**Hand-over after the visit: small light-following robot**

The customer is a toy brand that sells under its own name and has its products made under contract. It wants a palm-sized, two-wheeled robot that runs after a hand torch, for children from six up. It expects 20,000 a year.

What they need:

- It fits their carton insert, 125 x 125 x 50 mm, and weighs at most 170 g ready to run.
- It runs at 0.15 to 0.3 m/s on a flat floor, so that a child can lead it.
- It turns round on the spot inside a 140 mm circle.
- It is used indoors and dry, on hard floors and tables. It climbs an 8 degree ramp and crosses 1.5 mm edges.
- It notices an ordinary torch 1 m away, up to 45 degrees to either side of its nose. It steers away from furniture and stops when there is no light to follow.
- It gives three hours of play, away from any socket, before it needs fresh energy.
- Children will hold the wheels still. That must do no harm.
- It passes the 110 N compression test of EN 71-1.
- The energy store can be reached only with a tool, and any loose fastener there stays with its cover.
- An adult can renew the energy store without prying.
- Seen from above there is no fastener, door or switch. One off switch stops everything.

On our side: we mould and assemble plastic toys. Our moulds for this customer open in a straight line, without slides. Assembly is by hand at benches, with screwdrivers and soldering irons, and without glue.

The designer's answer:

## What the ramp and the test disc ask

At the 170 g limit the robot weighs 1.67 N. An 8 degree ramp takes 1.67 x sin 8 = 0.23 N, and I allow 0.08 N for rolling. On a 21 mm wheel radius that is 0.31 x 21 / 2 = 3.3 mN m per wheel, which is little. The hard case is the 110 N test, which goes through the wheels, their shafts and the tail's support to the floor.

## Turning inside its own circle

A steered axle can't turn on the spot. Two driven wheels on one axis can, if nothing sticks out of a circle about the middle of that axis. So the plan is a circle of 60.6 mm radius at most, flattened at nose and tail and notched for the wheels. It sweeps 121 mm.

The third support sits behind the axle. A fixed peg would be simpler, but it would scrub along the floor in every turn. I use an 8 mm steel ball, 46.7 mm behind the axle. The pan under the body has a rounded front edge, which catches the nose if it dips in braking.

## Three AAA cells behind the axle

Two AAA cells give 3 V, at which the chosen motors turn at 60 rpm and the robot makes only 0.13 m/s. Three AA cells weigh about 69 g against 34.5 g for AAA, and would take a 145 g robot to 180 g. Three AAA cells give 4.5 V. They lie crosswise in a bay 32.2 mm wide, which fills the room between the motors and the caster.

They also set the balance. 34.5 g at 23.6 mm behind the axle moves the centre of mass back by 34.5 x 23.6 / 145 = 5.6 mm, if the rest roughly balances. The robot then rests on its ball, with nearly nine tenths of its weight on the tyres.

## Geared motors back to back

Bare motors with our own gears would need several small, accurate moulds. A bought N20 gearmotor is 12 x 10 mm in section and 26 mm long over its tags. Two fit end to end between the wheels, with room between them for wires.

At 100:1 and 4.5 V each gives 90 rpm, and on a 42 mm tyre that is 0.198 m/s. A 50:1 box would give about 0.4 m/s, which is too fast. I rate the motor at 16 mN m, a quarter of its 64 mN m stall torque, against the 3.3 needed.

Each motor lies on rails between two walls that cross the base as its axle beam; the finger recess of the battery bay cuts away most of the rear one in the middle. A stop behind the can and a tongue before the face plate take pushes and pulls on the wheel. A moulded clamp with a 2.4 mm roof holds the gearbox down and covers its open gears.

The gearbox's own bushes carry the wheel, whose middle plane is 7.9 mm outside the face plate. With 55 N on each wheel the D-shaft sees 55 x 7.9 / 2.0 mm³ = 220 MPa. If the disc presses 30 mm off centre, one wheel takes 87 N and its shaft 340 MPa. An outer bearing would relieve it but would need another support in the wheel well. The overhang stays open: the motor's maker must state the shaft's yield strength and the load its bushes bear. If either is too low, that bearing must be added.

## Wheels and tyres

The ABS wheel presses onto the shaft by a blind D-bore with crush ribs, so no screw shows. A TPE tyre, 2% smaller than the rim, stretches over a ridge that keeps it in place.

## Six lenses in a leaning nose

Four phototransistors look 5 and 20 degrees to each side. Their half angle is 30 degrees, so the outer pair reaches 50. They give 0.2 mA at 100 lx; a 200 cd torch at 1 m throws 200 lx and gives 0.4 mA. Two infrared emitters look 37 degrees to each side, and the sensors beside them pick up what furniture reflects.

Round holes in an upright nose need slides. A separate lens strip avoids them but adds a piece and a joint. Instead the nose leans back 32 degrees, so the mould halves can shut on each other at 4 degrees in each hole. All six lenses are soldered to the main board and aimed by one black holder, so no wire runs to the shell.

## A shell that comes down and slides back

The domes fill their holes, so a shell lowered straight down would hit them. It comes down 1.2 mm too far forward, and ramps in the base's four pillars push it back over the last 1.2 mm. Snap hooks would need undercuts; four screws from below don't. The shell is red ABS, 1.8 mm thick.

## Bay, door and switch

The bay opens downward. Its contacts are a bought push-in set with conical springs. The door hooks in with two tabs and closes with one M2.5 screw, which a nylon washer keeps on the door. A recess beside the front cell lets a fingertip in.

The slide switch hangs under the board and its knob comes through the pan. It cuts the supply to both drives.

## Board, wires and held wheels

One 1.6 mm FR4 board in the nose carries the controller and both motor bridges. Running draws about 0.15 A and one jammed wheel about 0.3 A. After a second over 0.22 A the controller stops the motors; a 0.35 A resettable fuse guards against a short circuit.

Three pairs of wires join battery and motors to the board. The battery plug has three ways and the motor plugs two, so it fits neither motor's socket. The two motor plugs are alike, and the final test must show that they aren't swapped. No wire crosses a moving joint.

## Eight kinds of moulding

At 20,000 a year, moulding suits every plastic piece, and all of them open in a straight line. Shell, base, wheels, clamps, lens holder and door are ABS; the caster cup is acetal, which slides well on steel; the tyres are TPE. Gates hide under the tyre, under the tail and in a notch beside the door. Twelve equal tapping screws hold the clamps, board, shell and caster.

## Order of assembly and service

1. Push the contacts into the base and drop in the door's nut.
2. Screw on the caster from inside.
3. Lay in the motors and screw down the clamps.
4. Screw down the finished board and push in the plugs.
5. Lower the shell, which also traps the nut, and screw it from below.
6. Press on the wheels with their tyres, then fit cells and door.

For repair, the wheels pull off and four screws free the shell.

## Check against the brief

- **Size:** met, 109.4 x 112 x 42 mm.
- **Mass:** met by estimate, about 145 g with cells.
- **Speed:** met with fresh cells, 0.198 m/s unloaded and about 0.19 on the ramp. It drops below 0.15 m/s once the cells fall to about 3.4 V.
- **Turning circle:** met, 121 mm.
- **Ramp:** met. The pan's front edge touches only at about 11 degrees.
- **1.5 mm edges:** to be tested. The lowest fixed point, the caster cup, is 2 mm up and clears them, but to climb one from rest the tyres need a friction of about 0.4 (cos a = 19.5 / 21, tan a = 0.4). The low cup is a weak spot: carpet will drag on it.
- **Torch at 1 m and 45 degrees:** to be tested. The lens gives 50 degrees, but the rim of the hole may trim it.
- **Furniture, and stopping without light:** not yet met for furniture straight ahead, the rest to be tested. Dark furniture reflects little, and a chair leg straight ahead is barely lit: with a half angle of 20 degrees the beams start 37 - 20 = 17 degrees off the nose. An emitter that looks forward must be added.
- **Three hours:** to be tested. About 0.9 Ah at 0.15 A is 6 hours, but the motors slow as the cells fade, and only the time above 3.4 V counts. It must be read from the cells' discharge curve; under three hours, a box between 50:1 and 100:1 is needed.
- **Held wheels:** to be tested. At 2.7 V a jammed motor draws only 0.27 x 2.7 / 4.5 = 0.16 A. With about 0.05 A for the other motor that makes 0.21 A, so the controller must lower its 0.22 A limit as the cells fade.
- **110 N test:** to be tested. The weak spots are the overhung shafts and the plastic post on which the ball bears. The pressure on the post must be worked out, and a steel seat added if it's too high.
- **Access by tool, captive screw:** met.
- **Renewing the cells without prying:** to be tested. The recess gives a fingertip room beside the first cell, but the door itself lies flush, with only a small notch for a thumbnail. To leave its 2 mm nut the screw backs out at least 2 mm, and the washer on its thread should bring that end of the 1.6 mm door out with it, far enough for fingers to grip. If it doesn't, the door needs a finger hold.
- **Nothing seen from above:** met; screws, door and switch are underneath.
- **One off switch:** met.
- **Straight-opening moulds, no glue:** met.

design.py (build123d, millimetres) builds the pieces and their assembly, and ends with product, the parts list, where each made piece names the folder of its shop programs. Its other words: bodies: what moves as one, the first standing still; joins: how the copies of a body hold; joints: a tree, each at 0 in the pose drawn; holds_by: the pair that keeps a setting, or hand, or load; stops: copies that meet at the end of a range; rolls: how it runs on the floor; cables: drawn only; order: each copy with the way it comes from, and how far; show: about six seconds of the product at work; set: formed after fitting; along: threaded on before the wire is fixed; yearly: how many are made in a year; spec: the ratings, loads, sizes and flows of such a product; turn: leaves its place by turning; drives: what moves each axis. Part 1 of 2:

FILE: design.py
"""The origin lies on the floor under the middle of the wheel axis. The nose points to -x, so the left wheel is at -y."""

import functools
import math

from build123d import *


DRAFT = 1
RIB_DRAFT = 0.6
SHUT_OFF = 4  # the draft where the halves of a mould shut on each other
RIB = 1.2
PLAY = 0.2  # between mouldings
ROOT_R, CORNER_R = 0.5, 0.8  # in the inside corners of ribs and of walls
LEAD_IN = 0.4  # the chamfer where one piece enters another

# Tyre and wheel
TYRE_D, TYRE_W = 42, 9
AXLE_Z = TYRE_D / 2
TRACK = 103
TREAD_CROWN, TYRE_SHOULDER = 0.3, 1
TREAD_RIBS, GROOVE_DEPTH, GROOVE_W = 60, 0.45, 0.8
TYRE_STRETCH = 0.35  # the tyre's bore is 2% under the rim
RIM_D, RIM_BORE, RIM_W, RIM_EDGE_R = 34.6, 28.4, 8.5, 0.4
RIDGE_H, RIDGE_W = 0.7, 2  # keeps the tyre on the rim
HUB_D, HUB_FACE, HUB_BACK = 10.4, 4.1, -4.8  # from the wheel's middle plane
HUB_BOSS_D, HUB_RELIEF_D, HUB_CAP = 5.8, 8, 2  # the hub is cored out from behind
BORE_PLAY, CRUSH_RIBS, CRUSH = 0.1, 5, 0.2  # the bore is loose, and its ribs are tight on the shaft
SPOKES, SPOKE_T, SPOKE_ROOT_W, SPOKE_TIP_W, SPOKE_EDGE_R = 3, 3.8, 3.2, 6.4, 0.6
SPOKE_ANGLE = 100

# Shell
SEAM_Z = 13
WALL = 1.8
CHEEK_R, HAUNCH_R = 60.2, 60.6
NOSE_X, NOSE_LEAN, NOSE_CORNER_R = -57.4, 32, 14
TAIL_X, TAIL_LEAN, TAIL_CORNER_R = 52, 16, 11
CHEEK_LEAN, HAUNCH_LEAN = 9, 1
FRONT_EDGE_R, REAR_EDGE_R = 10, 7
ROOF = [(-66, 14.2), (-52, 19.5), (-38, 24.7), (-26, 29.4), (-14, 33.3), (-2, 35.2), (10, 35.4), (30, 34), (56, 32.2)]  # x, z
CROWN_R = 420
WELL_Y, WELL_FRONT_X, WELL_REAR_X = 46, -22, 23
WELL_LEAN, WELL_REAR_LEAN = 1.5, 20
WELL_CORNER_R, WELL_EDGE_R = 3, 4
SHAFT_SLOT = 4.4  # lets the shell down over the motor shafts
HOOK = 1.2  # the shell comes down this far ahead of its place, and slides back over the lenses at 45 degrees
GATE_RELIEF_W, GATE_RELIEF = 5, 0.7  # room in the base for what is left of the gates of shell and door

# Lenses: T-1 packages
LENS_Z, LENS_L, LENS_D = 16.6, 5.2, 2.9
SENSOR_LAP, EMITTER_LAP = 0.45, 0.55  # a dome reaches this far over the sill of its hole
# The right half: x and y of the tip, the heading, the lap, and how far the skin leans back there. An emitter lies deeper, in a smaller hole.
LENS_ROWS = [(-55.35, 7.7, 175, SENSOR_LAP, 41), (-54.3, 22.3, 160, SENSOR_LAP, 41), (-46.2, 37.5, 143, EMITTER_LAP, 27)]
LENS_ROOM = 0.25  # round each dome, so that the shell never bears on it
SEAT_FLARE, SEAT_L = 30, 4  # each hole is countersunk from inside, square to the skin
LEAD, LEAD_PITCH, LEAD_BACK, LEAD_DROP = 0.5, 2.54, 8.6, 3.2  # bent down this far behind the tip
LEAD_HOLE = 0.9

# Sensor holder
HOLDER_WALL, HOLDER_SEAT_W, HOLDER_SEAT_L = 1.4, 5.6, 2
HOLDER_SEAT_D = 3.1  # takes a T-1 body, which is sold 2.9 to 3.1 across
HOLDER_FOOT, HOLDER_TOP = 13.4, 17.4
BED_L, BED_DEPTH = 4.2, 0.4  # the black bed that carries each lens out to its dome and shades it from below
HOLDER_PEG = (-45.2, 13.2)
STAKE_D, STAKE_H = 3.2, 0.8  # the head that a hot tip forms on each peg
HOLDER_EAR_W, HOLDER_EAR_T = 4.4, 1.4
LEAD_SLOT = 1

# Base
PLATE = 1.6
DECK_Z = SEAM_Z - PLATE
BELLY_Z = 7.4  # the pan under the deck
FLOOR_Z = BELLY_Z + PLATE
PAN_FRONT_X, PAN_REAR_X, PAN_Y = -42, 41.2, 37.5
PAN_FRONT_R, PAN_REAR_R, PAN_EDGE_R = 18, 5, 2.1
LIP_H, LIP_FRONT_X = 1.5, -41
# The pan's round front edge is the skid on which the nose lands if it dips; nothing hangs lower ahead of the axle but the switch's knob

# Screws for plastics, 2.2 x 6.5, and their bosses
SCREW_D, SCREW_L, SCREW_HEAD_D, SCREW_HEAD_H = 2.2, 6.5, 4.2, 1.8
PILOT_D, CLEAR_D, BOSS_D = 1.8, 2.4, 5
SHELL_BOSS_D, SHELL_PILOT_L, BOSS_CHAMFER = 4.4, 5.5, 0.3
PILLARS = [(-30, 41, 15, 0.1), (31.5, 41, 22, 0.2)]  # x, y, the height at which the shell's boss stands in the base's pillar, its play a side
PILLAR_D, PILLAR_BORE = 7.8, 5.2
PILLAR_SOCKET = 5.5  # so deep that it guides the shell before the nose reaches the lenses; a ramp at its floor pushes the shell back

# N20 gearmotor, 10 x 12 with a 3 mm D-shaft
MOTOR_W, MOTOR_H, GEARBOX_L, CAN_L, MOTOR_L = 12, 10, 9, 15, 26
GEAR_PLATE, MIDDLE_PLATE = 0.8, 5.2  # the plates' thickness, and the middle one's place behind the face
SHAFT_D, SHAFT_FLAT, SHAFT_L = 3, 2.5, 9.3
MOTOR_FACE_Y = 43.6
MOTOR_BACK_Y = MOTOR_FACE_Y - GEARBOX_L - CAN_L
TAG_PITCH, TAG_W, TAG_T = 7, 1.5, 0.3
MOTOR_RPM, MOTOR_STALL = 90, 0.064  # 100:1, at 4.5 V; N m

# Motor cradle and clamp
HOOD_FROM_Y, CRADLE_TO_Y, CRADLE_WALL = 30, 43.4, 1.6
RAIL_X, RAIL_W = 3, 1.4
MOTOR_END_PLAY = 0.1  # the motor lies between a stop behind its can and the tongue before its face plate
STOP_Z = 18.3  # the stop's top, under the can's rear bearing
CLAMP_DRAW = 0.2  # the gap under the clamp's ears, which its screws draw shut
CLAMP_SCREW_X, CLAMP_SCREW_Y, CLAMP_EAR_D = 10.2, 39.4, 8
CLAMP_ROOF, CLAMP_SKIRT = 2.4, 2  # a skirt under each ear pilots on its boss

# Battery bay for three AAA cells to IEC 60086
CELL_D, CELL_L, CELL_NUB_D, CELL_NUB_L = 10.3, 44.3, 3.7, 1.2
CELL_PITCH, CELL_Z = 10.6, 14.3
BAY_X, BAY_W, BAY_L, BAY_WALL = 23.6, 32.2, 50.6, 1.4  # inside, at the door
BAY_ROOF_Z = 19.7
BAY_TOP_Z = BAY_ROOF_Z + BAY_WALL
BAY_END_Y = BAY_L / 2 + BAY_WALL
SCOOP_X, SCOOP_W, SCOOP_R = -MOTOR_W / 2, 16, 3.5  # room for a fingertip beside the front cell, between the motors
DOOR_TAB_W, DOOR_TAB_T, DOOR_TAB_REACH = 5, 1.2, 1.7
DOOR_SCREW_Y, DOOR_EAR_D, DOOR_HEAD_SEAT = -31.5, 8, 2.2
DOOR_EAR_H = DOOR_HEAD_SEAT + PLATE
DOOR_PLAY = 0.1  # between the door and its ledges
LEDGE_Z = FLOOR_Z + DOOR_PLAY
DOOR_FUNNEL_D = 4.5  # the countersink that catches the screw's tip
KEEPER_D, KEEPER_T = 6.5, 0.5  # a nylon washer that grips the thread: the screw stays with the door and doesn't shake loose
EAR_SEAT_Z = BELLY_Z + DOOR_EAR_H + KEEPER_T
NUT_Z = EAR_SEAT_Z + PLATE
NUT_POST_D, NUT_POST_BORE, NUT_LIFT = 4.9, 2.9, 0.3  # a tube from the shell's roof keeps the nut in its pocket
NUT_AF, NUT_H, DOOR_SCREW_D, DOOR_SCREW_L = 5, 2, 2.5, 6  # ISO 4032 and ISO 7045, M2.5

# Battery contacts: a bought push-in set for AAA cells
CONTACT_T, CONTACT_W, CONTACT_FOOT, CONTACT_R = 0.4, 8.6, 3.8, 0.6
CONTACT_Y = BAY_L / 2 - 0.12  # their backs lie on the end walls
CONTACT_SLOT, CONTACT_GRIP = 0.75, 0.8
BARB, BARB_L = 0.3, 1.5  # two on each edge, which bite into the slot's sides
DIMPLE_D, DIMPLE_H = 2, 0.8
TAB_W, TAB_L, TAB_HOLE = 2.6, 6.5, 1.1  # an end contact's solder tab stands up through the bay's roof
SPRING_D, SPRING_TIP_D, SPRING_WIRE, SPRING_FREE = 6, 4, 0.5, 8  # conical; it bears within the 4.3 flat of the negative pole
SPRING_L = 2 * CONTACT_Y - 2 * CONTACT_T - DIMPLE_H - CELL_L

# Ball caster
CASTER_X, BALL_D = 46.7, 8
CUP_D, CUP_BORE, CUP_MOUTH_Z = 10.6, 8.2, 2
CUP_SCREW_Y, CUP_BOSS_H = 7.2, 6.5  # two screws from inside the body hold the cup
CUP_KEY_H = 2  # a rib across the thrust post clocks the cup
TAIL_RIB_L, TAIL_RIB_H, TAIL_RIB_R = 8, 6, 0.4  # they tie the deck round the cup's screws to the battery bay

# Main board
BOARD_T, BOARD_Z = 1.6, 14.2
BOARD_TOP_Z = BOARD_Z + BOARD_T
BOARD_SIDE = [(-34, 35.2), (-25, 27), (-10, 27)]  # the right edge behind the last lens
BOARD_SCREW, BOARD_PEG, PEG_D, PEG_HOLE = (-17, 21.5), (-34, 24), 1.9, 2
SOCKET_X, SOCKET_PITCH, SOCKET_ANGLE = -14, 10.5, 90
PH_PITCH, PH_ENDS, PH_D, PH_H, PH_OFFSET, PH_MATED = 2, 3.9, 4.5, 6, -0.55, 8  # JST PH
SWITCH_X = -22
SWITCH_L, SWITCH_W, SWITCH_H, SWITCH_PITCH, SWITCH_LUGS = 8.6, 4.4, 4.7, 2, 8.2  # SS-12D07
KNOB, KNOB_L, SWITCH_TRAVEL = 2, 4, 2
WIRE_D = 1
WIRE_FORK_X, WIRE_FORK_H = 10, 2.4

SEAM = Plane.XY.offset(SEAM_Z)
STANDING = (Align.CENTER, Align.CENTER, Align.MIN)
HANGING = (Align.CENTER, Align.CENTER, Align.MAX)


def tan(angle):
    return math.tan(math.radians(angle))


def sin(angle):
    return math.sin(math.radians(angle))


def cos(angle):
    return math.cos(math.radians(angle))


def level(z):
    return Plane.XY.offset(z)


def pair(x, y):
    """A place on the left and the same on the right."""
    return [(x, -y), (x, y)]


# From the left cheek to the right one: each lens's frame (the origin at its tip, x the way it looks), its lap and the skin's lean.
LENSES = [(Location((x, side * y, LENS_Z), (0, 0, side * heading)), lap, lean) for side in (-1, 1) for x, y, heading, lap, lean in LENS_ROWS[::side]]
TIPS = [tip for tip, _, _ in LENSES]
SENSORS, EMITTERS = TIPS[1:-1], [TIPS[0], TIPS[-1]]


def behind(tip, back, aside=0):
    """The point of the plan that lies behind a lens's tip and to its left."""
    point = (tip * Pos(-back, aside)).position
    return point.X, point.Y


def lens_line(back):
    """The line that runs behind all six lenses."""
    return [behind(tip, back, side * HOLDER_SEAT_W / 2) for tip in TIPS for side in (1, -1)]


def rooted(wall, radius=CORNER_R):
    """A wall or rib with its foot rounded into the face that it stands on."""
    foot = wall.faces().sort_by(Axis.Z)[0].center().Z
    with BuildPart() as part:
        with Locations(level(foot)):
            Box(3 * HAUNCH_R, 3 * HAUNCH_R, PLATE, align=HANGING)
        add(wall)
        fillet([edge for outline in part.faces().filter_by(Plane.XY).group_by(Axis.Z)[1].sort_by(SortBy.AREA)[-1].inner_wires() for edge in outline.edges()], radius)
        split(bisect_by=level(foot))
    return part.part


def sky(wall):
    """All that lies over the roof: the side profile, swept along the crown."""
    crown = Axis((0, 0, max(z for _, z in ROOF) - CROWN_R), (1, 0, 0))
    line = Edge.make_spline(ROOF)
    points = [Vector(p) + line.tangent_at(line.param_at_point(p)).rotate(Axis.Z, -90) * wall for p in ROOF]
    with BuildSketch(Plane.XZ) as profile:
        with BuildLine():
            Spline(*points)
            Polyline(points[-1], (points[-1].X, TYRE_D), (points[0].X, TYRE_D), points[0])
        make_face()
    with BuildPart() as part:
        revolve(profile.sketch.rotate(crown, -10), axis=crown, revolution_arc=20)
    return part.part


def wheel_well(wall, side):
    with BuildPart() as part:
        with BuildSketch(SEAM):
            with Locations(((WELL_FRONT_X + WELL_REAR_X) / 2, side * (WELL_Y + 15))):
                Rectangle(WELL_REAR_X - WELL_FRONT_X + 2 * wall, 30 + 2 * wall)
        extrude(amount=25, both=True)
        draft(part.faces().sort_by(Axis.X)[-1], SEAM, -WELL_REAR_LEAN)
        draft([part.faces().sort_by(Axis.X)[0], *part.faces().filter_by(Axis.Y)], SEAM, -WELL_LEAN)
        fillet([e for e in part.edges() if abs(e.center().Z - SEAM_Z) < 1], WELL_CORNER_R + wall)
    return part.part


@functools.cache
def skin(wall=0):
    """The solid body above the seam; with a wall, the room inside it, which runs on below the seam."""
    low, high = SEAM_Z - 3, TYRE_D - 4
    with BuildPart() as part:
        for way, radius, lean, end, end_lean, corner in (
            (-1, CHEEK_R, CHEEK_LEAN, NOSE_X, NOSE_LEAN, NOSE_CORNER_R),
            (1, HAUNCH_R, HAUNCH_LEAN, TAIL_X, TAIL_LEAN, TAIL_CORNER_R),
        ):
            with BuildPart() as half:
                radii = [radius - wall / cos(lean) - (z - SEAM_Z) * tan(lean) for z in (low, high)]
                with Locations(Location((0, 0, low), (0, 0, -90 * way))):
                    Cone(*radii, high - low, arc_size=180, align=None)
                split(bisect_by=Plane((end - way * wall / cos(end_lean), 0, SEAM_Z), z_dir=(-way, 0, -tan(end_lean))))
                fillet(half.edges().filter_by(GeomType.ELLIPSE), corner - wall)
        # A nick inside each well parts the front edge of the roof from the rear one.
        with Locations(*pair(0, WELL_Y + 10.5)):
            Box(8, 20, 2 * high, mode=Mode.SUBTRACT)
        add(sky(wall), mode=Mode.SUBTRACT)
        for way, radius in ((-1, FRONT_EDGE_R), (1, REAR_EDGE_R)):
            roof = part.faces().filter_by(GeomType.REVOLUTION)[0]
            fillet([e for e in roof.edges() if way * e.center().X > 15], radius - wall)
        whole, wells = part.part, [wheel_well(wall, side) for side in (-1, 1)]
        add(wells, mode=Mode.SUBTRACT)
        fillet([e for e in new_edges(whole, *wells, combined=part.part) if e.center().Z > SEAM_Z], WELL_EDGE_R - wall)
        split(bisect_by=SEAM.offset(-1 if wall else 0))
    return part.part


def sill_plane(lap):
    """The back of the sill under a dome, in the lens's frame; it faces into the shell."""
    return Plane((-lap, 0, 0), z_dir=(-1, 0, -tan(SHUT_OFF)))


@functools.cache
def lens_room(lap, lean):
    """In the lens's frame: the countersunk hole that its dome fills, the room for its body, and the channel by which it comes up from the rim."""
    radius = LENS_D / 2 + LENS_ROOM
    dome, apex = Pos(X=-LENS_D / 2), radius / sin(SEAT_FLARE)
    with BuildPart() as part:
        # The channel's flanks run into the countersink where this starts to overhang.
        flank = math.degrees(math.acos((sin(SEAT_FLARE) - sin(SHUT_OFF) * sin(lean)) / (cos(SHUT_OFF) * cos(lean))))
        drop = LENS_Z - SEAM_Z + 1
        front = (radius - 0.05 + drop * sin(SHUT_OFF)) / (cos(SHUT_OFF) * cos(flank))
        with BuildSketch(level(-drop)):
            with Locations(dome):
                Polygon((front, 0), *pair(-LENS_D / 2, (front + LENS_D / 2) / tan(flank))[::-1], align=None)
        extrude(amount=drop + LENS_D / 2, taper=SHUT_OFF)
        split(bisect_by=sill_plane(lap))
        overhang = math.degrees(math.atan(tan(SEAT_FLARE) ** 2 * tan(lean)))
        split(bisect_by=Plane(dome * Rot(Y=-lean) * Pos(X=apex) * Rot(Y=-overhang)), keep=Keep.BOTTOM)
        with Locations(dome * Rot(Y=90 - lean)):
            Cone((apex + SEAT_L / 2) * tan(SEAT_FLARE), (apex - SEAT_L / 2) * tan(SEAT_FLARE), SEAT_L)
        with Locations(dome * Rot(Y=90)):
            Cylinder(radius - 0.05, LENS_L, align=HANGING)
    return part.part


def lens_rooms():
    return [tip * lens_room(lap, lean) for tip, lap, lean in LENSES]


def shaft_slot():
    """The arch in both side walls through which the motor shafts pass; it is wider to the rear, for the shell to slide back."""
    top = AXLE_Z + SHAFT_SLOT / 2
    with BuildPart() as part:
        with BuildSketch(Plane.XZ) as arch:
            with Locations((HOOK / 2, DECK_Z)):
                Trapezoid(SHAFT_SLOT + HOOK + 2 * (AXLE_Z - DECK_Z) * tan(SHUT_OFF), top - DECK_Z, 90 - SHUT_OFF, align=(Align.CENTER, Align.MIN))
            fillet(arch.vertices().group_by(Axis.Y)[-1], SHAFT_SLOT / 2)
        extrude(amount=WELL_Y + 1, both=True)
    return part.part


def pilot_hole(depth):
    """The hole for a screw for plastics, with its lead-in; the mouth lies at z = 0."""
    with BuildPart() as part:
        Cylinder(PILOT_D / 2, depth, align=HANGING)
        Cone(PILOT_D / 2, PILOT_D / 2 + LEAD_IN, LEAD_IN, align=HANGING)
    return part.part


def peg(length):
    """A peg for a hole in the board, standing on z = 0."""
    with BuildPart() as part:
        Cylinder(PEG_D / 2, length, align=STANDING)
        chamfer(part.edges().sort_by(Axis.Z)[-1], LEAD_IN)
    return part.part


@functools.cache
def shell_room():
    """The inside of the shell, with its screw bosses, their ribs and the tube over the door's nut."""
    with BuildPart() as part:
        add(skin(WALL))
        bosses = [(place, z, SHELL_BOSS_D) for x, y, z, _ in PILLARS for place in pair(x, y)]
        for place, z, outside in [*bosses, ((BAY_X, DOOR_SCREW_Y), NUT_Z + NUT_H + NUT_LIFT, NUT_POST_D)]:
            with BuildPart(mode=Mode.SUBTRACT) as boss:
                with Locations((*place, z)):
                    Cone(outside / 2, outside / 2 + (TYRE_D - z) * tan(RIB_DRAFT), TYRE_D - z, align=STANDING)
                chamfer(boss.edges().sort_by(Axis.Z)[0], BOSS_CHAMFER)
            # Cored into the roof, so that no sink shows there
            depth = max(point.Z for point, _ in skin(WALL).find_intersection_points(Axis(place, (0, 0, 1)))) - z + 0.3
            if outside == SHELL_BOSS_D:
                with BuildSketch(level(z + PILLAR_SOCKET + 0.5)):
                    with Locations(Location(place, math.degrees(math.atan2(place[1], place[0])))):
                        Rectangle(12, 0.9, align=(Align.MIN, Align.CENTER))
                extrude(amount=TYRE_D - z, taper=-RIB_DRAFT, mode=Mode.SUBTRACT)
                with Locations(Location((*place, z), (180, 0, 0))):
                    add(pilot_hole(SHELL_PILOT_L))
                bore, start = PILOT_D, SHELL_PILOT_L
            else:
                bore, start = NUT_POST_BORE, 0
            with BuildSketch(level(z + start)):
                with Locations(place):
                    Circle(bore / 2)
            extrude(amount=depth - start, taper=RIB_DRAFT)
    return part.part


def make_shell():
    with BuildPart() as part:
        add(skin())
        add(shell_room(), mode=Mode.SUBTRACT)
        add(shaft_slot(), mode=Mode.SUBTRACT)
        add(lens_rooms(), mode=Mode.SUBTRACT)
    return part.part


def pan(inset=0):
    """The shallow pan that hangs under the deck; with an inset, the room in it."""
    with BuildPart() as part:
        with BuildSketch(SEAM.offset(1)) as plan:
            with Locations(((PAN_FRONT_X + PAN_REAR_X) / 2, 0)):
                Rectangle(PAN_REAR_X - PAN_FRONT_X - 2 * inset, 2 * (PAN_Y - inset))
            fillet(plan.vertices().group_by(Axis.X)[0], PAN_FRONT_R - inset)
            fillet(plan.vertices().group_by(Axis.X)[-1], PAN_REAR_R - inset)
        extrude(amount=BELLY_Z + inset - SEAM_Z - 1)
        draft(part.faces().filter_by(Plane.XY, reverse=True), level(DECK_Z), -DRAFT)
        fillet(part.edges().group_by(Axis.Z)[0], PAN_EDGE_R - inset)
    return part.part


def lip_plan():
    """The lip that guides the shell, broken at the nose, the wells' tips, the motors and the caster. What faces the rear stands forward, for the shell to slide back."""
    inset = WALL + PLAY
    with BuildSketch(SEAM) as plan:
        with Locations((-HOOK, 0)):
            Circle(HAUNCH_R - inset - LIP_H * tan(HAUNCH_LEAN))
        split(bisect_by=Plane.YZ)
        with BuildSketch():
            Circle(CHEEK_R - inset - LIP_H * tan(CHEEK_LEAN))
            split(bisect_by=Plane.YZ, keep=Keep.BOTTOM)
        split(bisect_by=Plane.YZ.offset(TAIL_X - inset - HOOK - PLAY), keep=Keep.BOTTOM)
        fillet(plan.vertices().group_by(Axis.X)[-1], TAIL_CORNER_R)
        front, rear = WELL_FRONT_X - HOOK, WELL_REAR_X + LIP_H * tan(WELL_REAR_LEAN)
        with Locations(*pair((front + rear) / 2, WELL_Y + 15)):
            RectangleRounded(rear - front + 2 * inset, 30 + 2 * inset, WELL_CORNER_R + inset, mode=Mode.SUBTRACT)
        offset(amount=-RIB, mode=Mode.SUBTRACT)
        Rectangle(2 * HAUNCH_R, 2 * (WELL_Y + 1), mode=Mode.INTERSECT)
        split(bisect_by=Plane.YZ.offset(LIP_FRONT_X))
        Rectangle(2 * CLAMP_SCREW_X + CLAMP_EAR_D, 2 * HAUNCH_R, mode=Mode.SUBTRACT)
        Rectangle(2 * HAUNCH_R, 3 * CUP_SCREW_Y + 3 * RIB, mode=Mode.SUBTRACT)
    return plan.sketch


# The contacts in the bay: the middle cell's side that they lie to, in pitches; the end wall; the cells that they span.
CONTACTS = [(-1, -1, 1), (1, 1, 1), (-0.5, 1, 2), (0.5, -1, 2)]


def contact_width(cells):
    return CONTACT_W + (cells - 1) * CELL_PITCH


def door_plan(play=0):
    """The battery door about the middle of the bay, with a lobe over the finger scoop; with play, its opening."""
    gap = PLAY - play
    with BuildSketch() as plan:
        Rectangle(BAY_W - 2 * gap, 2 * (BAY_END_Y - gap))
        with Locations((0, DOOR_SCREW_Y + DOOR_EAR_D / 2)):
            SlotCenterToCenter(DOOR_EAR_D, DOOR_EAR_D + 2 * play, rotation=90)
        RectangleRounded(BAY_X - SCOOP_X - gap, SCOOP_W - 2 * gap, 1 - gap, align=(Align.MAX, Align.CENTER))
    return plan.sketch


def contact_slots(z, flare=0):
    """The plan of the four slots that the contacts are pushed into."""
    with BuildSketch(level(z)) as plan:
        for shift, end, cells in CONTACTS:
            with Locations((BAY_X + shift * CELL_PITCH, end * (BAY_L - CONTACT_SLOT) / 2)):
                Rectangle(contact_width(cells) + 2 * (PLAY + flare), CONTACT_SLOT + 2 * flare)
    return plan.sketch


def bay_room():
    """The room for the cells, with the finger scoop and the slots for the contacts."""
    reach = CONTACT_SLOT + 1
    with BuildPart() as part:
        with BuildSketch(level(LEDGE_Z)):
            with Locations((BAY_X, 0)):
                Rectangle(BAY_W, BAY_L - 2 * reach)
                RectangleRounded(BAY_X - SCOOP_X, SCOOP_W, SCOOP_R, align=(Align.MAX, Align.CENTER))
        extrude(amount=BAY_ROOF_Z - LEDGE_Z)
        draft(part.faces().filter_by(Plane.XY, reverse=True), level(LEDGE_Z), RIB_DRAFT)
        fillet([e for e in part.edges().group_by(Axis.Z)[-1] if abs(e.center().Y) < BAY_L / 2 - reach - 1], CORNER_R)
        with BuildSketch(level(LEDGE_Z)):
            add(contact_slots(0))
            for shift, end, cells in CONTACTS:
                with Locations((BAY_X + shift * CELL_PITCH, end * (BAY_L / 2 - reach))):
                    Rectangle(contact_width(cells) + 2 * (PLAY - CONTACT_GRIP), 2 * reach)
        extrude(amount=BAY_ROOF_Z - LEDGE_Z, taper=RIB_DRAFT)
        extrude(contact_slots(LEDGE_Z, LEAD_IN), amount=2 * LEAD_IN, taper=30)
        divider = rooted(Box(RIB, CELL_L - 12, 2.2, align=STANDING, mode=Mode.PRIVATE), ROOT_R)
        with Locations(*[Location((BAY_X + side * CELL_PITCH / 2, 0, BAY_ROOF_Z), (180, 0, 0)) for side in (-1, 1)]):
            add(divider, mode=Mode.SUBTRACT)
        with Locations(*[(BAY_X + shift * CELL_PITCH, end * (CONTACT_Y - 0.5), BAY_ROOF_Z) for shift, end, cells in CONTACTS if cells == 1]):
            Box(TAB_W + 2 * PLAY, 1, BAY_WALL, align=STANDING)
    return part.part


def motor_cradles():
    """Two walls that run right across as the axle beam; for each motor two rails, a stop, a tongue and two screw bosses."""
    bed, top = AXLE_Z - MOTOR_H / 2, AXLE_Z - CLAMP_DRAW
    with BuildPart() as part:
        with BuildPart(mode=Mode.PRIVATE) as beam:
            with BuildSketch(level(FLOOR_Z)):
                with GridLocations(MOTOR_W + CRADLE_WALL, 0, 2, 1):
                    Rectangle(CRADLE_WALL, 2 * CRADLE_TO_Y)
            extrude(amount=top - FLOOR_Z, taper=RIB_DRAFT)
            chamfer(beam.edges().filter_by(Axis.Y).group_by(Axis.Z)[-1].sort_by(Axis.X)[1:3], 1.5 * LEAD_IN)
        with BuildPart(mode=Mode.PRIVATE) as rails:
            with BuildSketch(level(FLOOR_Z)):
                with GridLocations(2 * RAIL_X, MOTOR_BACK_Y - 1 + CRADLE_TO_Y, 2, 2):
                    Rectangle(RAIL_W, CRADLE_TO_Y - MOTOR_BACK_Y + 1)
                with Locations(*pair(0, MOTOR_FACE_Y + PLAY + 0.1 - CRADLE_WALL / 2)):
                    Rectangle(2 * (RAIL_X + CRADLE_WALL), CRADLE_WALL)
            extrude(amount=bed - FLOOR_Z, taper=RIB_DRAFT)

        # The stops behind the cans take a push on a wheel. The tongues take a pull, and fill the shell's slots.
        with BuildPart(mode=Mode.PRIVATE) as stops:
            with BuildSketch(level(FLOOR_Z)):
                with Locations(*pair(0, MOTOR_BACK_Y - CRADLE_WALL / 2)):
                    Rectangle(MOTOR_W + CRADLE_WALL - 1, CRADLE_WALL)
            extrude(amount=STOP_Z - FLOOR_Z, taper=RIB_DRAFT)
            chamfer(stops.edges().group_by(Axis.Z)[-1].filter_by(Axis.X), LEAD_IN)
        for walls in (beam, rails, stops):
            add(rooted(walls.part))
        tongue_t = WELL_Y - PLAY / 2 - MOTOR_FACE_Y - MOTOR_END_PLAY
        with BuildPart(mode=Mode.PRIVATE) as tongue:
            Box(SHAFT_SLOT - PLAY + 2 * (AXLE_Z - SEAM_Z) * tan(SHUT_OFF), tongue_t, AXLE_Z - SHAFT_SLOT / 2 - SEAM_Z, align=STANDING)
            draft(tongue.faces().filter_by(Axis.X), Plane.XY, SHUT_OFF)
            draft(tongue.faces().filter_by(Axis.Y), Plane.XY, DRAFT)
            chamfer(tongue.edges().group_by(Axis.Z)[-1], LEAD_IN)
        with Locations(SEAM), Locations(*pair(0, WELL_Y - (PLAY + tongue_t) / 2)):
            add(tongue.part)

        with BuildPart(mode=Mode.PRIVATE) as boss:
            Cone(BOSS_D / 2 + (top - SEAM_Z) * tan(RIB_DRAFT), BOSS_D / 2, top - SEAM_Z, align=STANDING)
            chamfer(boss.edges().sort_by(Axis.Z)[-1], LEAD_IN)
        with Locations(SEAM), GridLocations(2 * CLAMP_SCREW_X, 2 * CLAMP_SCREW_Y, 2, 2):
            add(boss.part)
        with BuildSketch(SEAM):
            with GridLocations(2 * CLAMP_SCREW_X - BOSS_D + PLAY, 2 * CLAMP_SCREW_Y, 2, 2):
                Rectangle(CRADLE_WALL, 2 * RIB)
        extrude(amount=top - 2 * LEAD_IN - SEAM_Z, taper=RIB_DRAFT)
        with Locations((0, 0, top)), GridLocations(2 * CLAMP_SCREW_X, 2 * CLAMP_SCREW_Y, 2, 2):
            add(pilot_hole(SCREW_L - 0.5), mode=Mode.SUBTRACT)
    return part.part


def pillar(z, play):
    """A pillar for the shell. Its oblong socket takes the shell's boss, and a ramp leads this back to its seat at z."""
    top, socket = z + PILLAR_SOCKET, SHELL_BOSS_D + 2 * play
    with BuildPart() as part:
        with BuildSketch(SEAM):
            with Locations((-HOOK / 2, 0)):
                SlotCenterToCenter(HOOK, PILLAR_D)
        extrude(amount=top - SEAM_Z, taper=RIB_DRAFT)
        with BuildPart(mode=Mode.SUBTRACT):
            with BuildSketch(level(top)):
                with Locations((-HOOK / 2, 0)):
                    SlotCenterToCenter(HOOK, socket + 2 * PILLAR_SOCKET * tan(RIB_DRAFT))
            extrude(amount=-PILLAR_SOCKET, taper=RIB_DRAFT)
            split(bisect_by=Plane((BOSS_CHAMFER - socket / 2, 0, z), z_dir=(1, 0, 1)))
        chamfer(part.faces().sort_by(Axis.Z)[-1].inner_wires()[0].edges(), 1.5 * LEAD_IN)
    return part.part


def caster_post():
    """The post that the ball bears on and that centres the cup, with the rib that clocks it; it hangs under the deck."""
    with BuildPart() as part:
        with Locations(level(DECK_Z)):
            Cone(BALL_D / 2 - (DECK_Z - BALL_D) * tan(DRAFT), BALL_D / 2, DECK_Z - BALL_D, align=HANGING)
            chamfer(part.edges().sort_by(Axis.Z)[0], LEAD_IN)
            with Locations((CUP_D / 2 - PLAY, 0)):
                Box(CASTER_X + CUP_D / 2 - PAN_REAR_X, RIB, CUP_KEY_H - PLAY, align=(Align.MAX, Align.CENTER, Align.MAX))
    return part.part


def make_base():
    """Deck and pan with the battery bay, the motor cradles and the posts for board, shell and caster."""
    with BuildPart() as part:
        extrude(skin().faces().filter_by(Plane.XY)[0], amount=SEAM_Z - BELLY_Z, dir=(0, 0, -1))
        add(pan(PLATE), mode=Mode.SUBTRACT)
        with BuildPart() as lip:
            extrude(lip_plan(), amount=LIP_H, dir=(0, 0, 1))
            chamfer(lip.edges().group_by(Axis.Z)[-1], 2 * LEAD_IN - 0.2, LEAD_IN - 0.1)
        add(motor_cradles())

        # Battery bay and finger scoop, with a ledge at each end, the housing for the nut and a fork for the wires
        with BuildPart(mode=Mode.PRIVATE) as bay:
            with BuildSketch(level(FLOOR_Z)):
                with Locations((BAY_X, 0)):
                    Rectangle(BAY_W + 2 * BAY_WALL, 2 * BAY_END_Y)
                    Rectangle(BAY_X - SCOOP_X + BAY_WALL, SCOOP_W + 2 * BAY_WALL, align=(Align.MAX, Align.CENTER))
            extrude(amount=BAY_TOP_Z - FLOOR_Z)
            draft(bay.faces().filter_by(Plane.XY, reverse=True), level(FLOOR_Z), RIB_DRAFT)
        add(rooted(bay.part))
        with BuildPart(mode=Mode.PRIVATE) as ledges:
            with Locations((BAY_X, 0, FLOOR_Z)):
                Box(BAY_W + BAY_WALL, 2 * (BAY_END_Y + PLATE), PLATE, align=STANDING)
        add(rooted(ledges.part))
        with BuildSketch(level(FLOOR_Z)):
            with Locations((BAY_X, DOOR_SCREW_Y)):
                Circle(DOOR_EAR_D / 2 + PLATE)
        extrude(amount=NUT_Z - FLOOR_Z, taper=DRAFT)
        with Locations((BAY_X, DOOR_SCREW_Y, NUT_Z)):
            Cylinder(DOOR_EAR_D / 2 + PLAY, NUT_H, align=STANDING)
        with Locations(*[(x, y, BAY_TOP_Z) for x, y in pair(WIRE_FORK_X, WIRE_D + 0.1 + PLATE / 2)]):
            Box(3, PLATE, WIRE_FORK_H, align=STANDING)

        # Posts for the board, pillars for the shell, ribs over the caster
        with BuildSketch(level(FLOOR_Z)):
            with Locations(*pair(*BOARD_SCREW)):
                Circle(BOSS_D / 2)
            with Locations(*pair(*BOARD_PEG)):
                Circle(PEG_HOLE / 2 + 0.6)
        extrude(amount=BOARD_Z - FLOOR_Z, taper=DRAFT)
        with Locations((0, 0, BOARD_Z)):
            with Locations(*pair(*BOARD_PEG)):
                add(peg(BOARD_T + 2 * LEAD_IN))
            with Locations(*pair(*BOARD_SCREW)):
                add(pilot_hole(SCREW_L - BOARD_T + 0.6), mode=Mode.SUBTRACT)
        for x, y, z, play in PILLARS:
            with Locations(*pair(x, y)):
                add(pillar(z, play))
        with BuildPart(mode=Mode.PRIVATE) as tail_rib:
            with BuildSketch(SEAM):
                Rectangle(TAIL_RIB_L, BAY_WALL, align=(Align.MIN, Align.CENTER))
            extrude(amount=TAIL_RIB_H, taper=RIB_DRAFT)
            split(bisect_by=Plane((TAIL_RIB_L, 0, SEAM_Z + 1), z_dir=(-TAIL_RIB_H, 0, -TAIL_RIB_L)))
        with Locations((BAY_X + (BAY_W + BAY_WALL) / 2, 0)), GridLocations(0, CUP_SCREW_Y, 1, 4):
            add(tail_rib.part)
        joints = part.edges(Select.NEW)
        back = part.faces().filter_by_position(Axis.X, BAY_X + BAY_W / 2, BAY_X + BAY_W / 2 + BAY_WALL).sort_by(SortBy.AREA)[-1]
        feet = [e for e in part.edges(Select.LAST).group_by(Axis.Z)[0] if abs(e.center().Y) < 2 * CUP_SCREW_Y and e.center().X < TAIL_X - WALL]
        fillet({*joints, *feet, *back.edges().group_by(Axis.Z)[0]}, TAIL_RIB_R)

        # The underside: all outside the pan is cut back to the deck
        with BuildPart(mode=Mode.SUBTRACT) as underside:
            Box(3 * HAUNCH_R, 3 * HAUNCH_R, DECK_Z, align=STANDING)
            add(pan(), mode=Mode.SUBTRACT)
            fillet(underside.faces().sort_by(Axis.Z)[-1].inner_wires()[0].edges(), CORNER_R)
        with Locations((CASTER_X, 0, DECK_Z)):
            Cone(CUP_D / 2 + PLAY, CUP_D / 2 + PLAY / 2, 2 * PLATE, align=HANGING, mode=Mode.SUBTRACT)
        for x, y, z, _ in PILLARS:
            with BuildSketch(level(DECK_Z)):
                with Locations(*pair(x, y)):
                    Circle(PILLAR_BORE / 2)
            extrude(amount=z - PLATE - DECK_Z, taper=DRAFT, mode=Mode.SUBTRACT)
            with Locations(*[(*place, z) for place in pair(x, y)]):
                Cylinder(CLEAR_D / 2, PLATE, align=HANGING, mode=Mode.SUBTRACT)
        add(bay_room(), mode=Mode.SUBTRACT)
        extrude(Pos(BAY_X, 0, BELLY_Z) * door_plan(PLAY), amount=LEDGE_Z - BELLY_Z, dir=(0, 0, 1), mode=Mode.SUBTRACT)
        with Locations(*[(BAY_X + side * CELL_PITCH, BAY_END_Y, FLOOR_Z) for side in (-1, 1)]):
            Box(DOOR_TAB_W + 2 * PLAY, 2 * PLATE + 1, PLATE, align=STANDING, mode=Mode.SUBTRACT)
        ledge_tops = part.faces().filter_by(Plane.XY).filter_by_position(Axis.Z, FLOOR_Z + PLATE - PLAY, FLOOR_Z + PLATE + PLAY)
        fillet([face.edges().filter_by(Axis.X).sort_by_distance((BAY_X, 0, 0))[0] for face in ledge_tops if face.normal_at().Z > 0], CORNER_R)
        with Locations((BAY_X, DOOR_SCREW_Y, FLOOR_Z)):
            mouth, depth, hole = DOOR_EAR_D / 2 + 0.15, EAR_SEAT_Z - FLOOR_Z, DOOR_SCREW_D / 2 + 0.1
            Cone(mouth, mouth - depth * tan(DRAFT), depth, align=STANDING, mode=Mode.SUBTRACT)
            Cylinder(hole, NUT_Z - FLOOR_Z, align=STANDING, mode=Mode.SUBTRACT)
            with Locations((0, 0, depth)):
                Cone(DOOR_FUNNEL_D / 2, hole, DOOR_FUNNEL_D / 2 - hole, align=STANDING, mode=Mode.SUBTRACT)
        with BuildSketch(level(NUT_Z)):
            with Locations((BAY_X, DOOR_SCREW_Y)):
                RegularPolygon((NUT_AF + 0.15) / 2, 6, major_radius=False)
        extrude(amount=NUT_H + 1, mode=Mode.SUBTRACT)
        with Locations((BAY_X, DOOR_SCREW_Y, NUT_Z + NUT_H)):
            Cone(NUT_AF / 2, NUT_AF / 2 + 2 * LEAD_IN, 2 * LEAD_IN, align=HANGING, mode=Mode.SUBTRACT)
        with Locations((SWITCH_X, 0, BELLY_Z)):
            Box(KNOB + 1, KNOB + SWITCH_TRAVEL + 1, PLATE, align=STANDING, mode=Mode.SUBTRACT)

        # Reliefs for the gates: a thumbnail notch before the door's lobe, and a step under the shell's tail
        with Locations((SCOOP_X, 0, BELLY_Z)):
            Box(2 * GATE_RELIEF, GATE_RELIEF_W, LEDGE_Z - BELLY_Z, align=STANDING, mode=Mode.SUBTRACT)
        with Locations((TAIL_X, 0, SEAM_Z)):
            Box(2 * (WALL + LEAD_IN), GATE_RELIEF_W, GATE_RELIEF, align=HANGING, mode=Mode.SUBTRACT)

        # The caster's hollow thrust post, and the holes for the cup's screws
        with Locations((CASTER_X, 0)):
            add(caster_post())
        with BuildSketch(SEAM):
            with Locations((CASTER_X, 0)):
                Circle(BALL_D / 2 - PLATE)
        extrude(amount=BALL_D + PLATE - SEAM_Z, taper=DRAFT, mode=Mode.SUBTRACT)
        with Locations(*[(x, y, DECK_Z) for x, y in pair(CASTER_X, CUP_SCREW_Y)]):
            Cylinder(CLEAR_D / 2, PLATE, align=STANDING, mode=Mode.SUBTRACT)
    return part.part


def make_battery_door():
    """Two tabs hook over the pan's floor at one end; a screw holds the ear at the other."""
    with BuildPart() as part:
        extrude(door_plan(), amount=PLATE, dir=(0, 0, 1))
        with Locations((0, DOOR_SCREW_Y)):
            Cylinder(DOOR_EAR_D / 2 - DOOR_PLAY, DOOR_EAR_H, align=STANDING)
            Cylinder(DOOR_SCREW_D + PLAY, DOOR_HEAD_SEAT, align=STANDING, mode=Mode.SUBTRACT)
            Cylinder(DOOR_SCREW_D / 2 + 0.1, DOOR_EAR_H, align=STANDING, mode=Mode.SUBTRACT)
        with Locations(*[(side * CELL_PITCH, BAY_END_Y, PLATE) for side in (-1, 1)]):
            Box(DOOR_TAB_W, 2 * DOOR_TAB_REACH, DOOR_TAB_T, align=STANDING)
        chamfer(part.edges().filter_by(Axis.X).group_by(Axis.Y)[-1].group_by(Axis.Z)[0], 0.4)
        with Locations(*[(side * CELL_PITCH / 2, 0, PLATE) for side in (-1, 1)]):
            Box(RIB, CELL_L - 8, 1.8, align=STANDING)
    return part.part


def clamp_hood():
    with BuildPart() as part:
        with BuildSketch():
            with Locations((0, (HOOD_FROM_Y + CRADLE_TO_Y) / 2 - CLAMP_SCREW_Y)):
                Rectangle(MOTOR_W + 2 * CRADLE_WALL + PLAY, CRADLE_TO_Y - HOOD_FROM_Y)
        extrude(amount=MOTOR_H / 2 + CLAMP_ROOF)
        draft(part.faces().filter_by(Axis.X), Plane.XY, DRAFT)
        draft(part.faces().filter_by(Axis.Y), Plane.XY, SHUT_OFF)
        fillet(part.edges().group_by(Axis.Z)[-1].filter_by(Axis.Y), PLATE)
    return part.part


def make_motor_clamp():
    """A hood over the open gears, with two gussets on each ear; the origin lies on the motor's axis, between the screws."""
    with BuildPart() as part:
        add(clamp_hood())
        with BuildSketch():
            SlotCenterToCenter(2 * CLAMP_SCREW_X, CLAMP_EAR_D)
            with GridLocations(2 * CLAMP_SCREW_X, 0, 2, 1):
                Circle(CLEAR_D / 2, mode=Mode.SUBTRACT)
        extrude(amount=PLATE)
        with BuildPart():
            with BuildSketch(level(PLATE)):
                with GridLocations(0, CLAMP_EAR_D - RIB - 1, 1, 2):
                    Rectangle(2 * CLAMP_SCREW_X + RIB, RIB)
            extrude(amount=MOTOR_H / 2 - 1, taper=RIB_DRAFT)
            for side in (-1, 1):
                split(bisect_by=Plane((side * (CLAMP_SCREW_X + RIB), 0, PLATE), z_dir=(-side, 0, -1)))
        with BuildPart() as skirts:
            with BuildSketch():
                with GridLocations(2 * CLAMP_SCREW_X, 0, 2, 1):
                    Circle(CLAMP_EAR_D / 2)
                    Circle(BOSS_D / 2 + 0.1, mode=Mode.SUBTRACT)
            extrude(amount=-CLAMP_SKIRT)
            chamfer(skirts.edges().group_by(Axis.Z)[0].sort_by(SortBy.LENGTH)[:2], LEAD_IN)
            Box(2 * CLAMP_SCREW_X, CLAMP_EAR_D, CLAMP_SKIRT, align=HANGING, mode=Mode.SUBTRACT)
        with BuildSketch(Plane.XZ) as tunnel:
            Trapezoid(MOTOR_W + 2 * PLAY, MOTOR_H / 2, 90 - DRAFT, align=(Align.CENTER, Align.MIN))
            fillet(tunnel.vertices().group_by(Axis.Y)[-1], ROOT_R)
            Trapezoid(MOTOR_W + 2 * (PLAY + LEAD_IN), 2 * LEAD_IN, 45, align=(Align.CENTER, Align.MIN))
        extrude(amount=CRADLE_TO_Y - HOOD_FROM_Y, both=True, mode=Mode.SUBTRACT)
    return part.part


def holder_bar(peg_length):
    """A bar in front of the board's edge with a bed, a seat and a back wall for each lens; z = 0 is the board's top."""
    axis, ear_x = LENS_Z - BOARD_TOP_Z, behind(SENSORS[1], LENS_L + HOLDER_WALL / 2)[0]
    with BuildSketch() as wall:
        Polygon(*lens_line(LENS_L + HOLDER_WALL), *lens_line(LENS_L)[::-1], align=None)
    with BuildSketch() as seats:
        for tip in TIPS:
            with Locations(Location(behind(tip, LENS_L), tip.orientation.Z)):
                Rectangle(HOLDER_SEAT_L, HOLDER_SEAT_W, align=(Align.MIN, Align.CENTER))
    with BuildPart() as part:
        extrude(wall.sketch, amount=HOLDER_TOP - BOARD_TOP_Z, dir=(0, 0, 1))
        extrude(seats.sketch, amount=axis - 0.2, dir=(0, 0, 1))
        for sketch in (wall.sketch, seats.sketch):
            extrude(sketch, amount=BOARD_TOP_Z - HOLDER_FOOT, dir=(0, 0, -1))
        for tip in TIPS:
            with BuildSketch(level(HOLDER_FOOT - BOARD_TOP_Z)):
                with Locations(Location(behind(tip, LENS_L - BED_L / 2), tip.orientation.Z)):
                    SlotOverall(BED_L, LENS_D)
            extrude(amount=LENS_Z - LENS_D / 2 + BED_DEPTH - HOLDER_FOOT)
            with Locations(Pos(Z=-BOARD_TOP_Z) * tip * Pos(X=-LENS_L)):
                with Locations(Rot(Y=90)):
                    Cylinder(HOLDER_SEAT_D / 2, LENS_L, align=STANDING, mode=Mode.SUBTRACT)
                with Locations(*[(0, side * LEAD_PITCH / 2, -LEAD / 2 - 0.05) for side in (-1, 1)]):
                    Box(2 * HOLDER_WALL + 1, LEAD_SLOT, LENS_D, align=STANDING, mode=Mode.SUBTRACT)
        with BuildSketch():
            with Locations(*pair(*HOLDER_PEG)):
                Circle(HOLDER_EAR_W / 2)
                Rectangle(HOLDER_PEG[0] - ear_x, HOLDER_EAR_W, align=(Align.MAX, Align.CENTER))
        extrude(amount=HOLDER_EAR_T)
        with Locations(*pair(*HOLDER_PEG)), Locations(Rot(X=180)):
            add(peg(peg_length))
    return part.part


def make_sensor_holder():
    with BuildPart() as part:
        add(holder_bar(BOARD_T + STAKE_H))
        with Locations(*[(x, y, -BOARD_T) for x, y in pair(*HOLDER_PEG)]):
            Cylinder(STAKE_D / 2, STAKE_H, align=HANGING)
    return part.part


def cup_body():
    """The caster cup's outside with its two screw bosses, from the mouth up to the deck; the origin is the ball's centre."""
    low, high = CUP_MOUTH_Z - BALL_D / 2, DECK_Z - BALL_D / 2
    with BuildPart() as part:
        with Locations((0, 0, low)):
            Cone(CUP_D / 2 - (high - low) * tan(RIB_DRAFT), CUP_D / 2, high - low, align=STANDING)
        chamfer(part.edges().sort_by(Axis.Z)[0], 1.5, 0.6)
        with BuildPart() as bosses:
            with BuildSketch(level(high)):
                SlotCenterToCenter(2 * CUP_SCREW_Y, BOSS_D, rotation=90)
            extrude(amount=-CUP_BOSS_H, taper=DRAFT)
            fillet(bosses.edges().group_by(Axis.Z)[0], 1)
    return part.part


def make_caster_cup():
    """The ball drops in from above, and the base's thrust post shuts it in."""
    rim = DECK_Z - BALL_D / 2
    with BuildPart() as part:
        add(cup_body())
        Sphere(CUP_BORE / 2, mode=Mode.SUBTRACT)
        mouth = CUP_BORE / 2 + rim * tan(RIB_DRAFT)
        Cone(CUP_BORE / 2, mouth, rim, align=STANDING, mode=Mode.SUBTRACT)
        with Locations((0, 0, rim)):
            Cone(mouth - LEAD_IN, mouth + LEAD_IN, 2 * LEAD_IN, align=HANGING, mode=Mode.SUBTRACT)
            with Locations(*pair(0, CUP_SCREW_Y)):
                add(pilot_hole(SCREW_L - PLATE + 0.6), mode=Mode.SUBTRACT)
        with BuildSketch(Plane.YZ):
            with Locations(Location((0, rim), 180)):
                Trapezoid(RIB + 2 * LEAD_IN + PLAY, CUP_KEY_H, 90 - math.degrees(math.atan(LEAD_IN / CUP_KEY_H)), align=(Align.CENTER, Align.MIN))
        extrude(amount=CUP_D, both=True, mode=Mode.SUBTRACT)
    return part.part


def d_section(play=0):
    """The gearmotor's 3 mm D-shaft; with play, a bore for it."""
    with BuildSketch() as section:
        Circle((SHAFT_D + play) / 2)
        split(bisect_by=Plane.YZ.offset(SHAFT_FLAT - SHAFT_D / 2), keep=Keep.BOTTOM)
    return section.sketch


def wheel_bore():
    """Sharp ribs round the bore crush on the shaft and press the flats together."""
    with BuildSketch() as section:
        add(d_section(BORE_PLAY))
        with PolarLocations((SHAFT_D - CRUSH) / 2, CRUSH_RIBS, start_angle=60, angular_range=300):
            Polygon((0, 0), (0.4, -0.4), (0.4, 0.4), align=None, mode=Mode.SUBTRACT)
    return section.sketch


def make_wheel():
    """The origin lies in the middle plane; z points away from the body."""
    half, lean, seat = RIM_W / 2, RIM_W / 2 * tan(DRAFT), RIM_D / 2
    with BuildPart() as part:
        with BuildSketch(Plane.XZ) as rim:
            side = [(RIM_BORE / 2, half), (seat, half), (seat + lean, RIDGE_W / 2 + 0.3), (seat + RIDGE_H, RIDGE_W / 2)]
            Polygon((RIM_BORE / 2 - lean, 0), *[(r, -z) for r, z in side], (seat + RIDGE_H + lean, 0), *side[::-1], align=None)
            fillet([v for v in rim.vertices() if abs(v.Y) > half - 0.1], RIM_EDGE_R)
        revolve(axis=Axis.Z)
        with BuildSketch(Plane.XZ) as hub:
            boss, relief, cap, back = HUB_BOSS_D / 2, HUB_RELIEF_D / 2, HUB_FACE - HUB_CAP, -half
            Polygon(
                (0, HUB_BACK), (boss - lean, HUB_BACK), (boss, cap), (relief, cap), (relief + lean, back),
                (HUB_D / 2, back), (HUB_D / 2 + lean, 0), (HUB_D / 2, HUB_FACE), (0, HUB_FACE),
                align=None,
            )
            fillet(hub.vertices().group_by(Axis.Y)[-1].sort_by(Axis.X)[-1], RIM_EDGE_R)
            fillet(hub.vertices().filter_by_position(Axis.Y, cap - 0.1, cap + 0.1), ROOT_R)
        revolve(axis=Axis.Z)
        with BuildPart(mode=Mode.PRIVATE) as spoke:
            with BuildSketch():
                root, tip = HUB_D / 2 - 0.8, RIM_BORE / 2 + 0.4
                Polygon((root, -SPOKE_ROOT_W / 2), (tip, -SPOKE_TIP_W / 2), (tip, SPOKE_TIP_W / 2), (root, SPOKE_ROOT_W / 2), align=None)
            extrude(amount=SPOKE_T / 2, both=True, taper=DRAFT)
            fillet([e for e in spoke.edges() if abs(e.center().Z) > SPOKE_T / 2 - 0.1 and e.length > SPOKE_TIP_W + 1], SPOKE_EDGE_R)
        bare = part.part
        with PolarLocations(0, SPOKES) as round_hub:
            add(spoke.part)
        fillet(new_edges(bare, *[place * spoke.part for place in round_hub], combined=part.part), ROOT_R)
        depth = MOTOR_FACE_Y + SHAFT_L - TRACK / 2 - HUB_BACK
        extrude(Pos(Z=HUB_BACK) * wheel_bore(), amount=depth, dir=(0, 0, 1), mode=Mode.SUBTRACT)
        with Locations((0, 0, HUB_BACK)):
            Cone(SHAFT_D / 2 + 0.3, SHAFT_D / 2 - 0.6, 0.9, align=STANDING, mode=Mode.SUBTRACT)
    return part.part


def make_tyre():
    outer, bore, half = TYRE_D / 2, RIM_D / 2 - TYRE_STRETCH, TYRE_W / 2
    with BuildPart() as part:
        with BuildSketch(Plane.XZ) as section:
            with BuildLine():
                side = [(bore + RIDGE_H, RIDGE_W / 2), (bore, RIDGE_W / 2 + 0.6), (bore - 0.05, half - 0.8), (RIM_D / 2 + 0.7, half), (outer - TREAD_CROWN, half - 0.1)]
                Polyline(*[(r, -z) for r, z in side[::-1]], *side)
                ThreePointArc(side[-1], (outer, 0), (side[-1][0], -side[-1][1]))
            make_face()
            fillet([v for v in section.vertices() if abs(v.Y) > half - 0.2], TYRE_SHOULDER)
        revolve(axis=Axis.Z)
        with BuildPart(mode=Mode.PRIVATE) as groove:
            for z, sink in ((-half - 0.2, 1.8 * TREAD_CROWN), (0, 0), (half + 0.2, 1.8 * TREAD_CROWN)):
                with BuildSketch(level(z)):
                    floor, flare = outer - GROOVE_DEPTH - sink, GROOVE_W - 0.3
                    Polygon((floor, -0.15), (floor + 3 * GROOVE_DEPTH, -0.15 - 1.5 * flare), (floor + 3 * GROOVE_DEPTH, 0.15 + 1.5 * flare), (floor, 0.15), align=None)
            loft(ruled=True)
        with PolarLocations(0, TREAD_RIBS, start_angle=180 / TREAD_RIBS):
            add(groove.part, mode=Mode.SUBTRACT)
    return part.part


BOARD_OUTLINE = [*[(x, -y) for x, y in BOARD_SIDE[::-1]], *lens_line(LENS_L + HOLDER_WALL + PLAY), *BOARD_SIDE]

# x, y, ways: battery, left motor, right motor. The battery's three-way plug fits neither motor's socket.
SOCKETS = [(SOCKET_X, 0, 3), (SOCKET_X, -SOCKET_PITCH, 2), (SOCKET_X, SOCKET_PITCH, 2)]


def ph_pin(socket, pin):
    """The place of a socket's pin, counted from 1 toward +y."""
    x, y, ways = socket
    return x, y + (pin - (ways + 1) / 2) * PH_PITCH


def make_main_board():
    holes = [
        (CLEAR_D, pair(*BOARD_SCREW)),
        (PEG_HOLE, pair(*BOARD_PEG) + pair(*HOLDER_PEG)),
        (LEAD_HOLE, [behind(tip, LEAD_BACK, side * LEAD_PITCH / 2) for tip in TIPS for side in (-1, 1)]),
        (0.75, [ph_pin(socket, pin + 1) for socket in SOCKETS for pin in range(socket[2])]),
        (0.8, [(SWITCH_X, k * SWITCH_PITCH) for k in (-1, 0, 1)]),
        (1.5, pair(SWITCH_X, SWITCH_LUGS / 2)),
    ]
    with BuildPart() as part:
        with BuildSketch():
            Polygon(*BOARD_OUTLINE[::-1], align=None)
            for d, places in holes:
                with Locations(*places):
                    Circle(d / 2, mode=Mode.SUBTRACT)
        extrude(amount=BOARD_T)
    return part.part


# Bought parts


def make_gearmotor():
    """The face plate lies at z = 0 and the shaft points to +z."""
    with BuildPart() as part:
        for z in (0, -MIDDLE_PLATE, GEAR_PLATE - GEARBOX_L):
            with BuildSketch(level(z)):
                RectangleRounded(MOTOR_W, MOTOR_H, 0.6)
            extrude(amount=-GEAR_PLATE)
        with Locations((3.9, 3.3), (-3.9, -3.3)):
            Cylinder(0.9, GEARBOX_L, align=HANGING)
        # The idler gears on their two pins
        for place, gears in (((-2.9, 2.4), ((-1, 1.4, 0.8), (-2.6, 1, 2.3), (-3.9, 3.6, 0.9))), ((2.9, -2.4), ((-2.6, 1.3, 0.9), (-4, 0.9, 2.3), (-6.6, 1, 2.3)))):
            with Locations(place):
                Cylinder(0.5, GEARBOX_L, align=HANGING)
            for z, width, radius in gears:
                with Locations((*place, z)):
                    Cylinder(radius, width, align=HANGING)
        with BuildSketch(level(-GEARBOX_L)):
            Circle(MOTOR_W / 2)
            Rectangle(MOTOR_W, MOTOR_H, mode=Mode.INTERSECT)
        extrude(amount=-CAN_L)
        with Locations((0, 0, -GEARBOX_L - CAN_L)):
            Cylinder(2.5, 1.2, align=HANGING)
            with GridLocations(TAG_PITCH, 0, 2, 1):
                Box(TAG_T, TAG_W, MOTOR_L - GEARBOX_L - CAN_L, align=HANGING)
        Cylinder(1.95, 0.6, align=STANDING)
        Cylinder(SHAFT_D / 2 + 0.02, 1.6, mode=Mode.SUBTRACT)
        with GridLocations(9, 0, 2, 1):
            Cylinder(0.8, 0.8, align=HANGING, mode=Mode.SUBTRACT)
    return part.part


def make_gearmotor_shaft():
    with BuildPart() as part:
        extrude(d_section(), amount=SHAFT_L, dir=(0, 0, 1))
        chamfer(part.edges().filter_by(GeomType.CIRCLE).sort_by(Axis.Z)[-1], 0.2)
        Cylinder(SHAFT_D / 2, 2)
        with Locations((0, 0, -0.85)):
            Cylinder(2.9, 1.5, align=HANGING)  # the output gear
    return part.part


def make_motor_capacitor():
    """A ceramic disc whose leads lie along the motor's tags; in the motor's frame."""
    z, x = -MOTOR_L - 1.6, (TAG_PITCH + TAG_T + LEAD) / 2
    with BuildPart() as part:
        with Locations((0, 0, z)):
            Cylinder(2, 2)
            fillet(part.edges().filter_by(GeomType.CIRCLE), 0.8)
            Box(2 * x + LEAD, LEAD, LEAD)
            with GridLocations(2 * x, 0, 2, 1):
                Box(LEAD, LEAD, 3, align=STANDING)
    return part.part


def t1_package(d):
    """The origin is the tip of the lens, which looks along +x."""
    with BuildPart() as part:
        with Locations(Rot(Y=90)):
            Cylinder(d / 2, LENS_L, align=HANGING)
        fillet(part.edges().sort_by(Axis.X)[-1], d / 2 - 0.05)
        with Locations(*pair(-LEAD_BACK, LEAD_PITCH / 2)):
            Box(LEAD_BACK - LENS_L + 0.5, LEAD, LEAD, align=(Align.MIN, Align.CENTER, Align.CENTER))
            with Locations((0, 0, LEAD / 2)):
                Box(LEAD, LEAD, LEAD_DROP + LEAD / 2, align=HANGING)
    return part.part


def make_front_sensor():
    return t1_package(LENS_D)


def make_cheek_emitter():
    return t1_package(LENS_D)


def ph_nose(ways):
    """The keyed section that a PH plug shares with its socket; the key lies in the wall nearer the pins."""
    span = (ways - 1) * PH_PITCH
    with BuildSketch() as section:
        with Locations((0, PH_OFFSET)):
            Rectangle(span + PH_ENDS - 1, PH_D - 1)
            Rectangle(span - 1, PH_D / 2, align=(Align.CENTER, Align.MIN))
    return section.sketch


def ph_socket(ways):
    with BuildPart() as part:
        with Locations((0, PH_OFFSET)):
            Box((ways - 1) * PH_PITCH + PH_ENDS, PH_D, PH_H, align=STANDING)
        extrude(Pos(Z=1.6) * ph_nose(ways), amount=PH_H, dir=(0, 0, 1), mode=Mode.SUBTRACT)
        with Locations((0, 0, 1)), GridLocations(PH_PITCH, 0, ways, 1):
            Box(LEAD, LEAD, 8.8)
    return part.part


def ph_plug(ways):
    """In its socket's frame."""
    with BuildPart() as part:
        extrude(Pos(Z=1.6) * ph_nose(ways), amount=PH_H - 1.6, dir=(0, 0, 1))
        with Locations((0, PH_OFFSET, PH_H)):
            Box((ways - 1) * PH_PITCH + PH_ENDS, PH_D, PH_MATED - PH_H, align=STANDING)
        with GridLocations(PH_PITCH, 0, ways, 1):
            Box(LEAD, LEAD - 0.04, PH_H, align=STANDING, mode=Mode.SUBTRACT)  # the terminals pinch the pins
            with Locations((0, 0, PH_MATED)):
                Cylinder(WIRE_D / 2 + 0.1, 1, align=HANGING, mode=Mode.SUBTRACT)
    return part.part


def make_socket():
    return ph_socket(2)


def make_plug():
    return ph_plug(2)


def make_battery_socket():
    return ph_socket(3)


def make_battery_plug():
    return ph_plug(3)


def contact_plate(cells):
    """A barbed plate about the cells' axes, y up, with a dimple for each cell: it meets the plus pole or carries the spring."""
    width, top = contact_width(cells), BAY_ROOF_Z - CELL_Z
    with BuildPart() as part:
        with BuildSketch():
            with Locations((0, (top - CONTACT_FOOT) / 2)):
                RectangleRounded(width, top + CONTACT_FOOT, CONTACT_R)
            with GridLocations(0, 2 * BARB_L, 1, 2):
                Trapezoid(width + 2 * BARB, BARB_L, math.degrees(math.atan(BARB_L / BARB)), align=(Align.CENTER, Align.MIN))
            if cells == 1:
                with Locations((0, top)):
                    SlotOverall(2 * TAB_L, TAB_W, rotation=90)
                with Locations((0, top + TAB_L - TAB_W / 2)):
                    Circle(TAB_HOLE / 2, mode=Mode.SUBTRACT)
        extrude(amount=CONTACT_T)
        for z, mode in ((CONTACT_T, Mode.ADD), (0, Mode.SUBTRACT)):
            with Locations((0, 0, z)), GridLocations(CELL_PITCH, 0, cells, 1):
                Cone(DIMPLE_D / 2 + DIMPLE_H, DIMPLE_D / 2, DIMPLE_H, align=STANDING, mode=mode)
    return part.part


def make_end_contact():
    return contact_plate(1)


def make_bridge_contact():
    return contact_plate(2)


def make_contact_spring():
    """The room that the coils take at their fitted length."""
    with BuildPart() as part:
        Cone(SPRING_D / 2, SPRING_TIP_D / 2, SPRING_L, align=STANDING)
        Cone(SPRING_D / 2 - SPRING_WIRE, SPRING_TIP_D / 2 - SPRING_WIRE, SPRING_L, align=STANDING, mode=Mode.SUBTRACT)
    return part.part


def make_switch():
    """It stands on the board at z = 0 and slides along x."""
    with BuildPart() as part:
        Box(SWITCH_L, SWITCH_W, SWITCH_H, align=STANDING)
        with Locations((0, 0, SWITCH_H)):
            Box(KNOB + SWITCH_TRAVEL, KNOB + 0.1, 1, align=HANGING, mode=Mode.SUBTRACT)
        with Locations((0, 0, SWITCH_H - 0.4)):
            Box(2 * KNOB + SWITCH_TRAVEL + 0.2, KNOB + 1.1, 1.6, align=HANGING, mode=Mode.SUBTRACT)
        with GridLocations(SWITCH_PITCH, 0, 3, 1):
            Box(0.3, LEAD, 2.8, align=HANGING)
        with GridLocations(SWITCH_LUGS, 0, 2, 1):
            Box(0.4, 1.2, 2.8, align=HANGING)
    return part.part
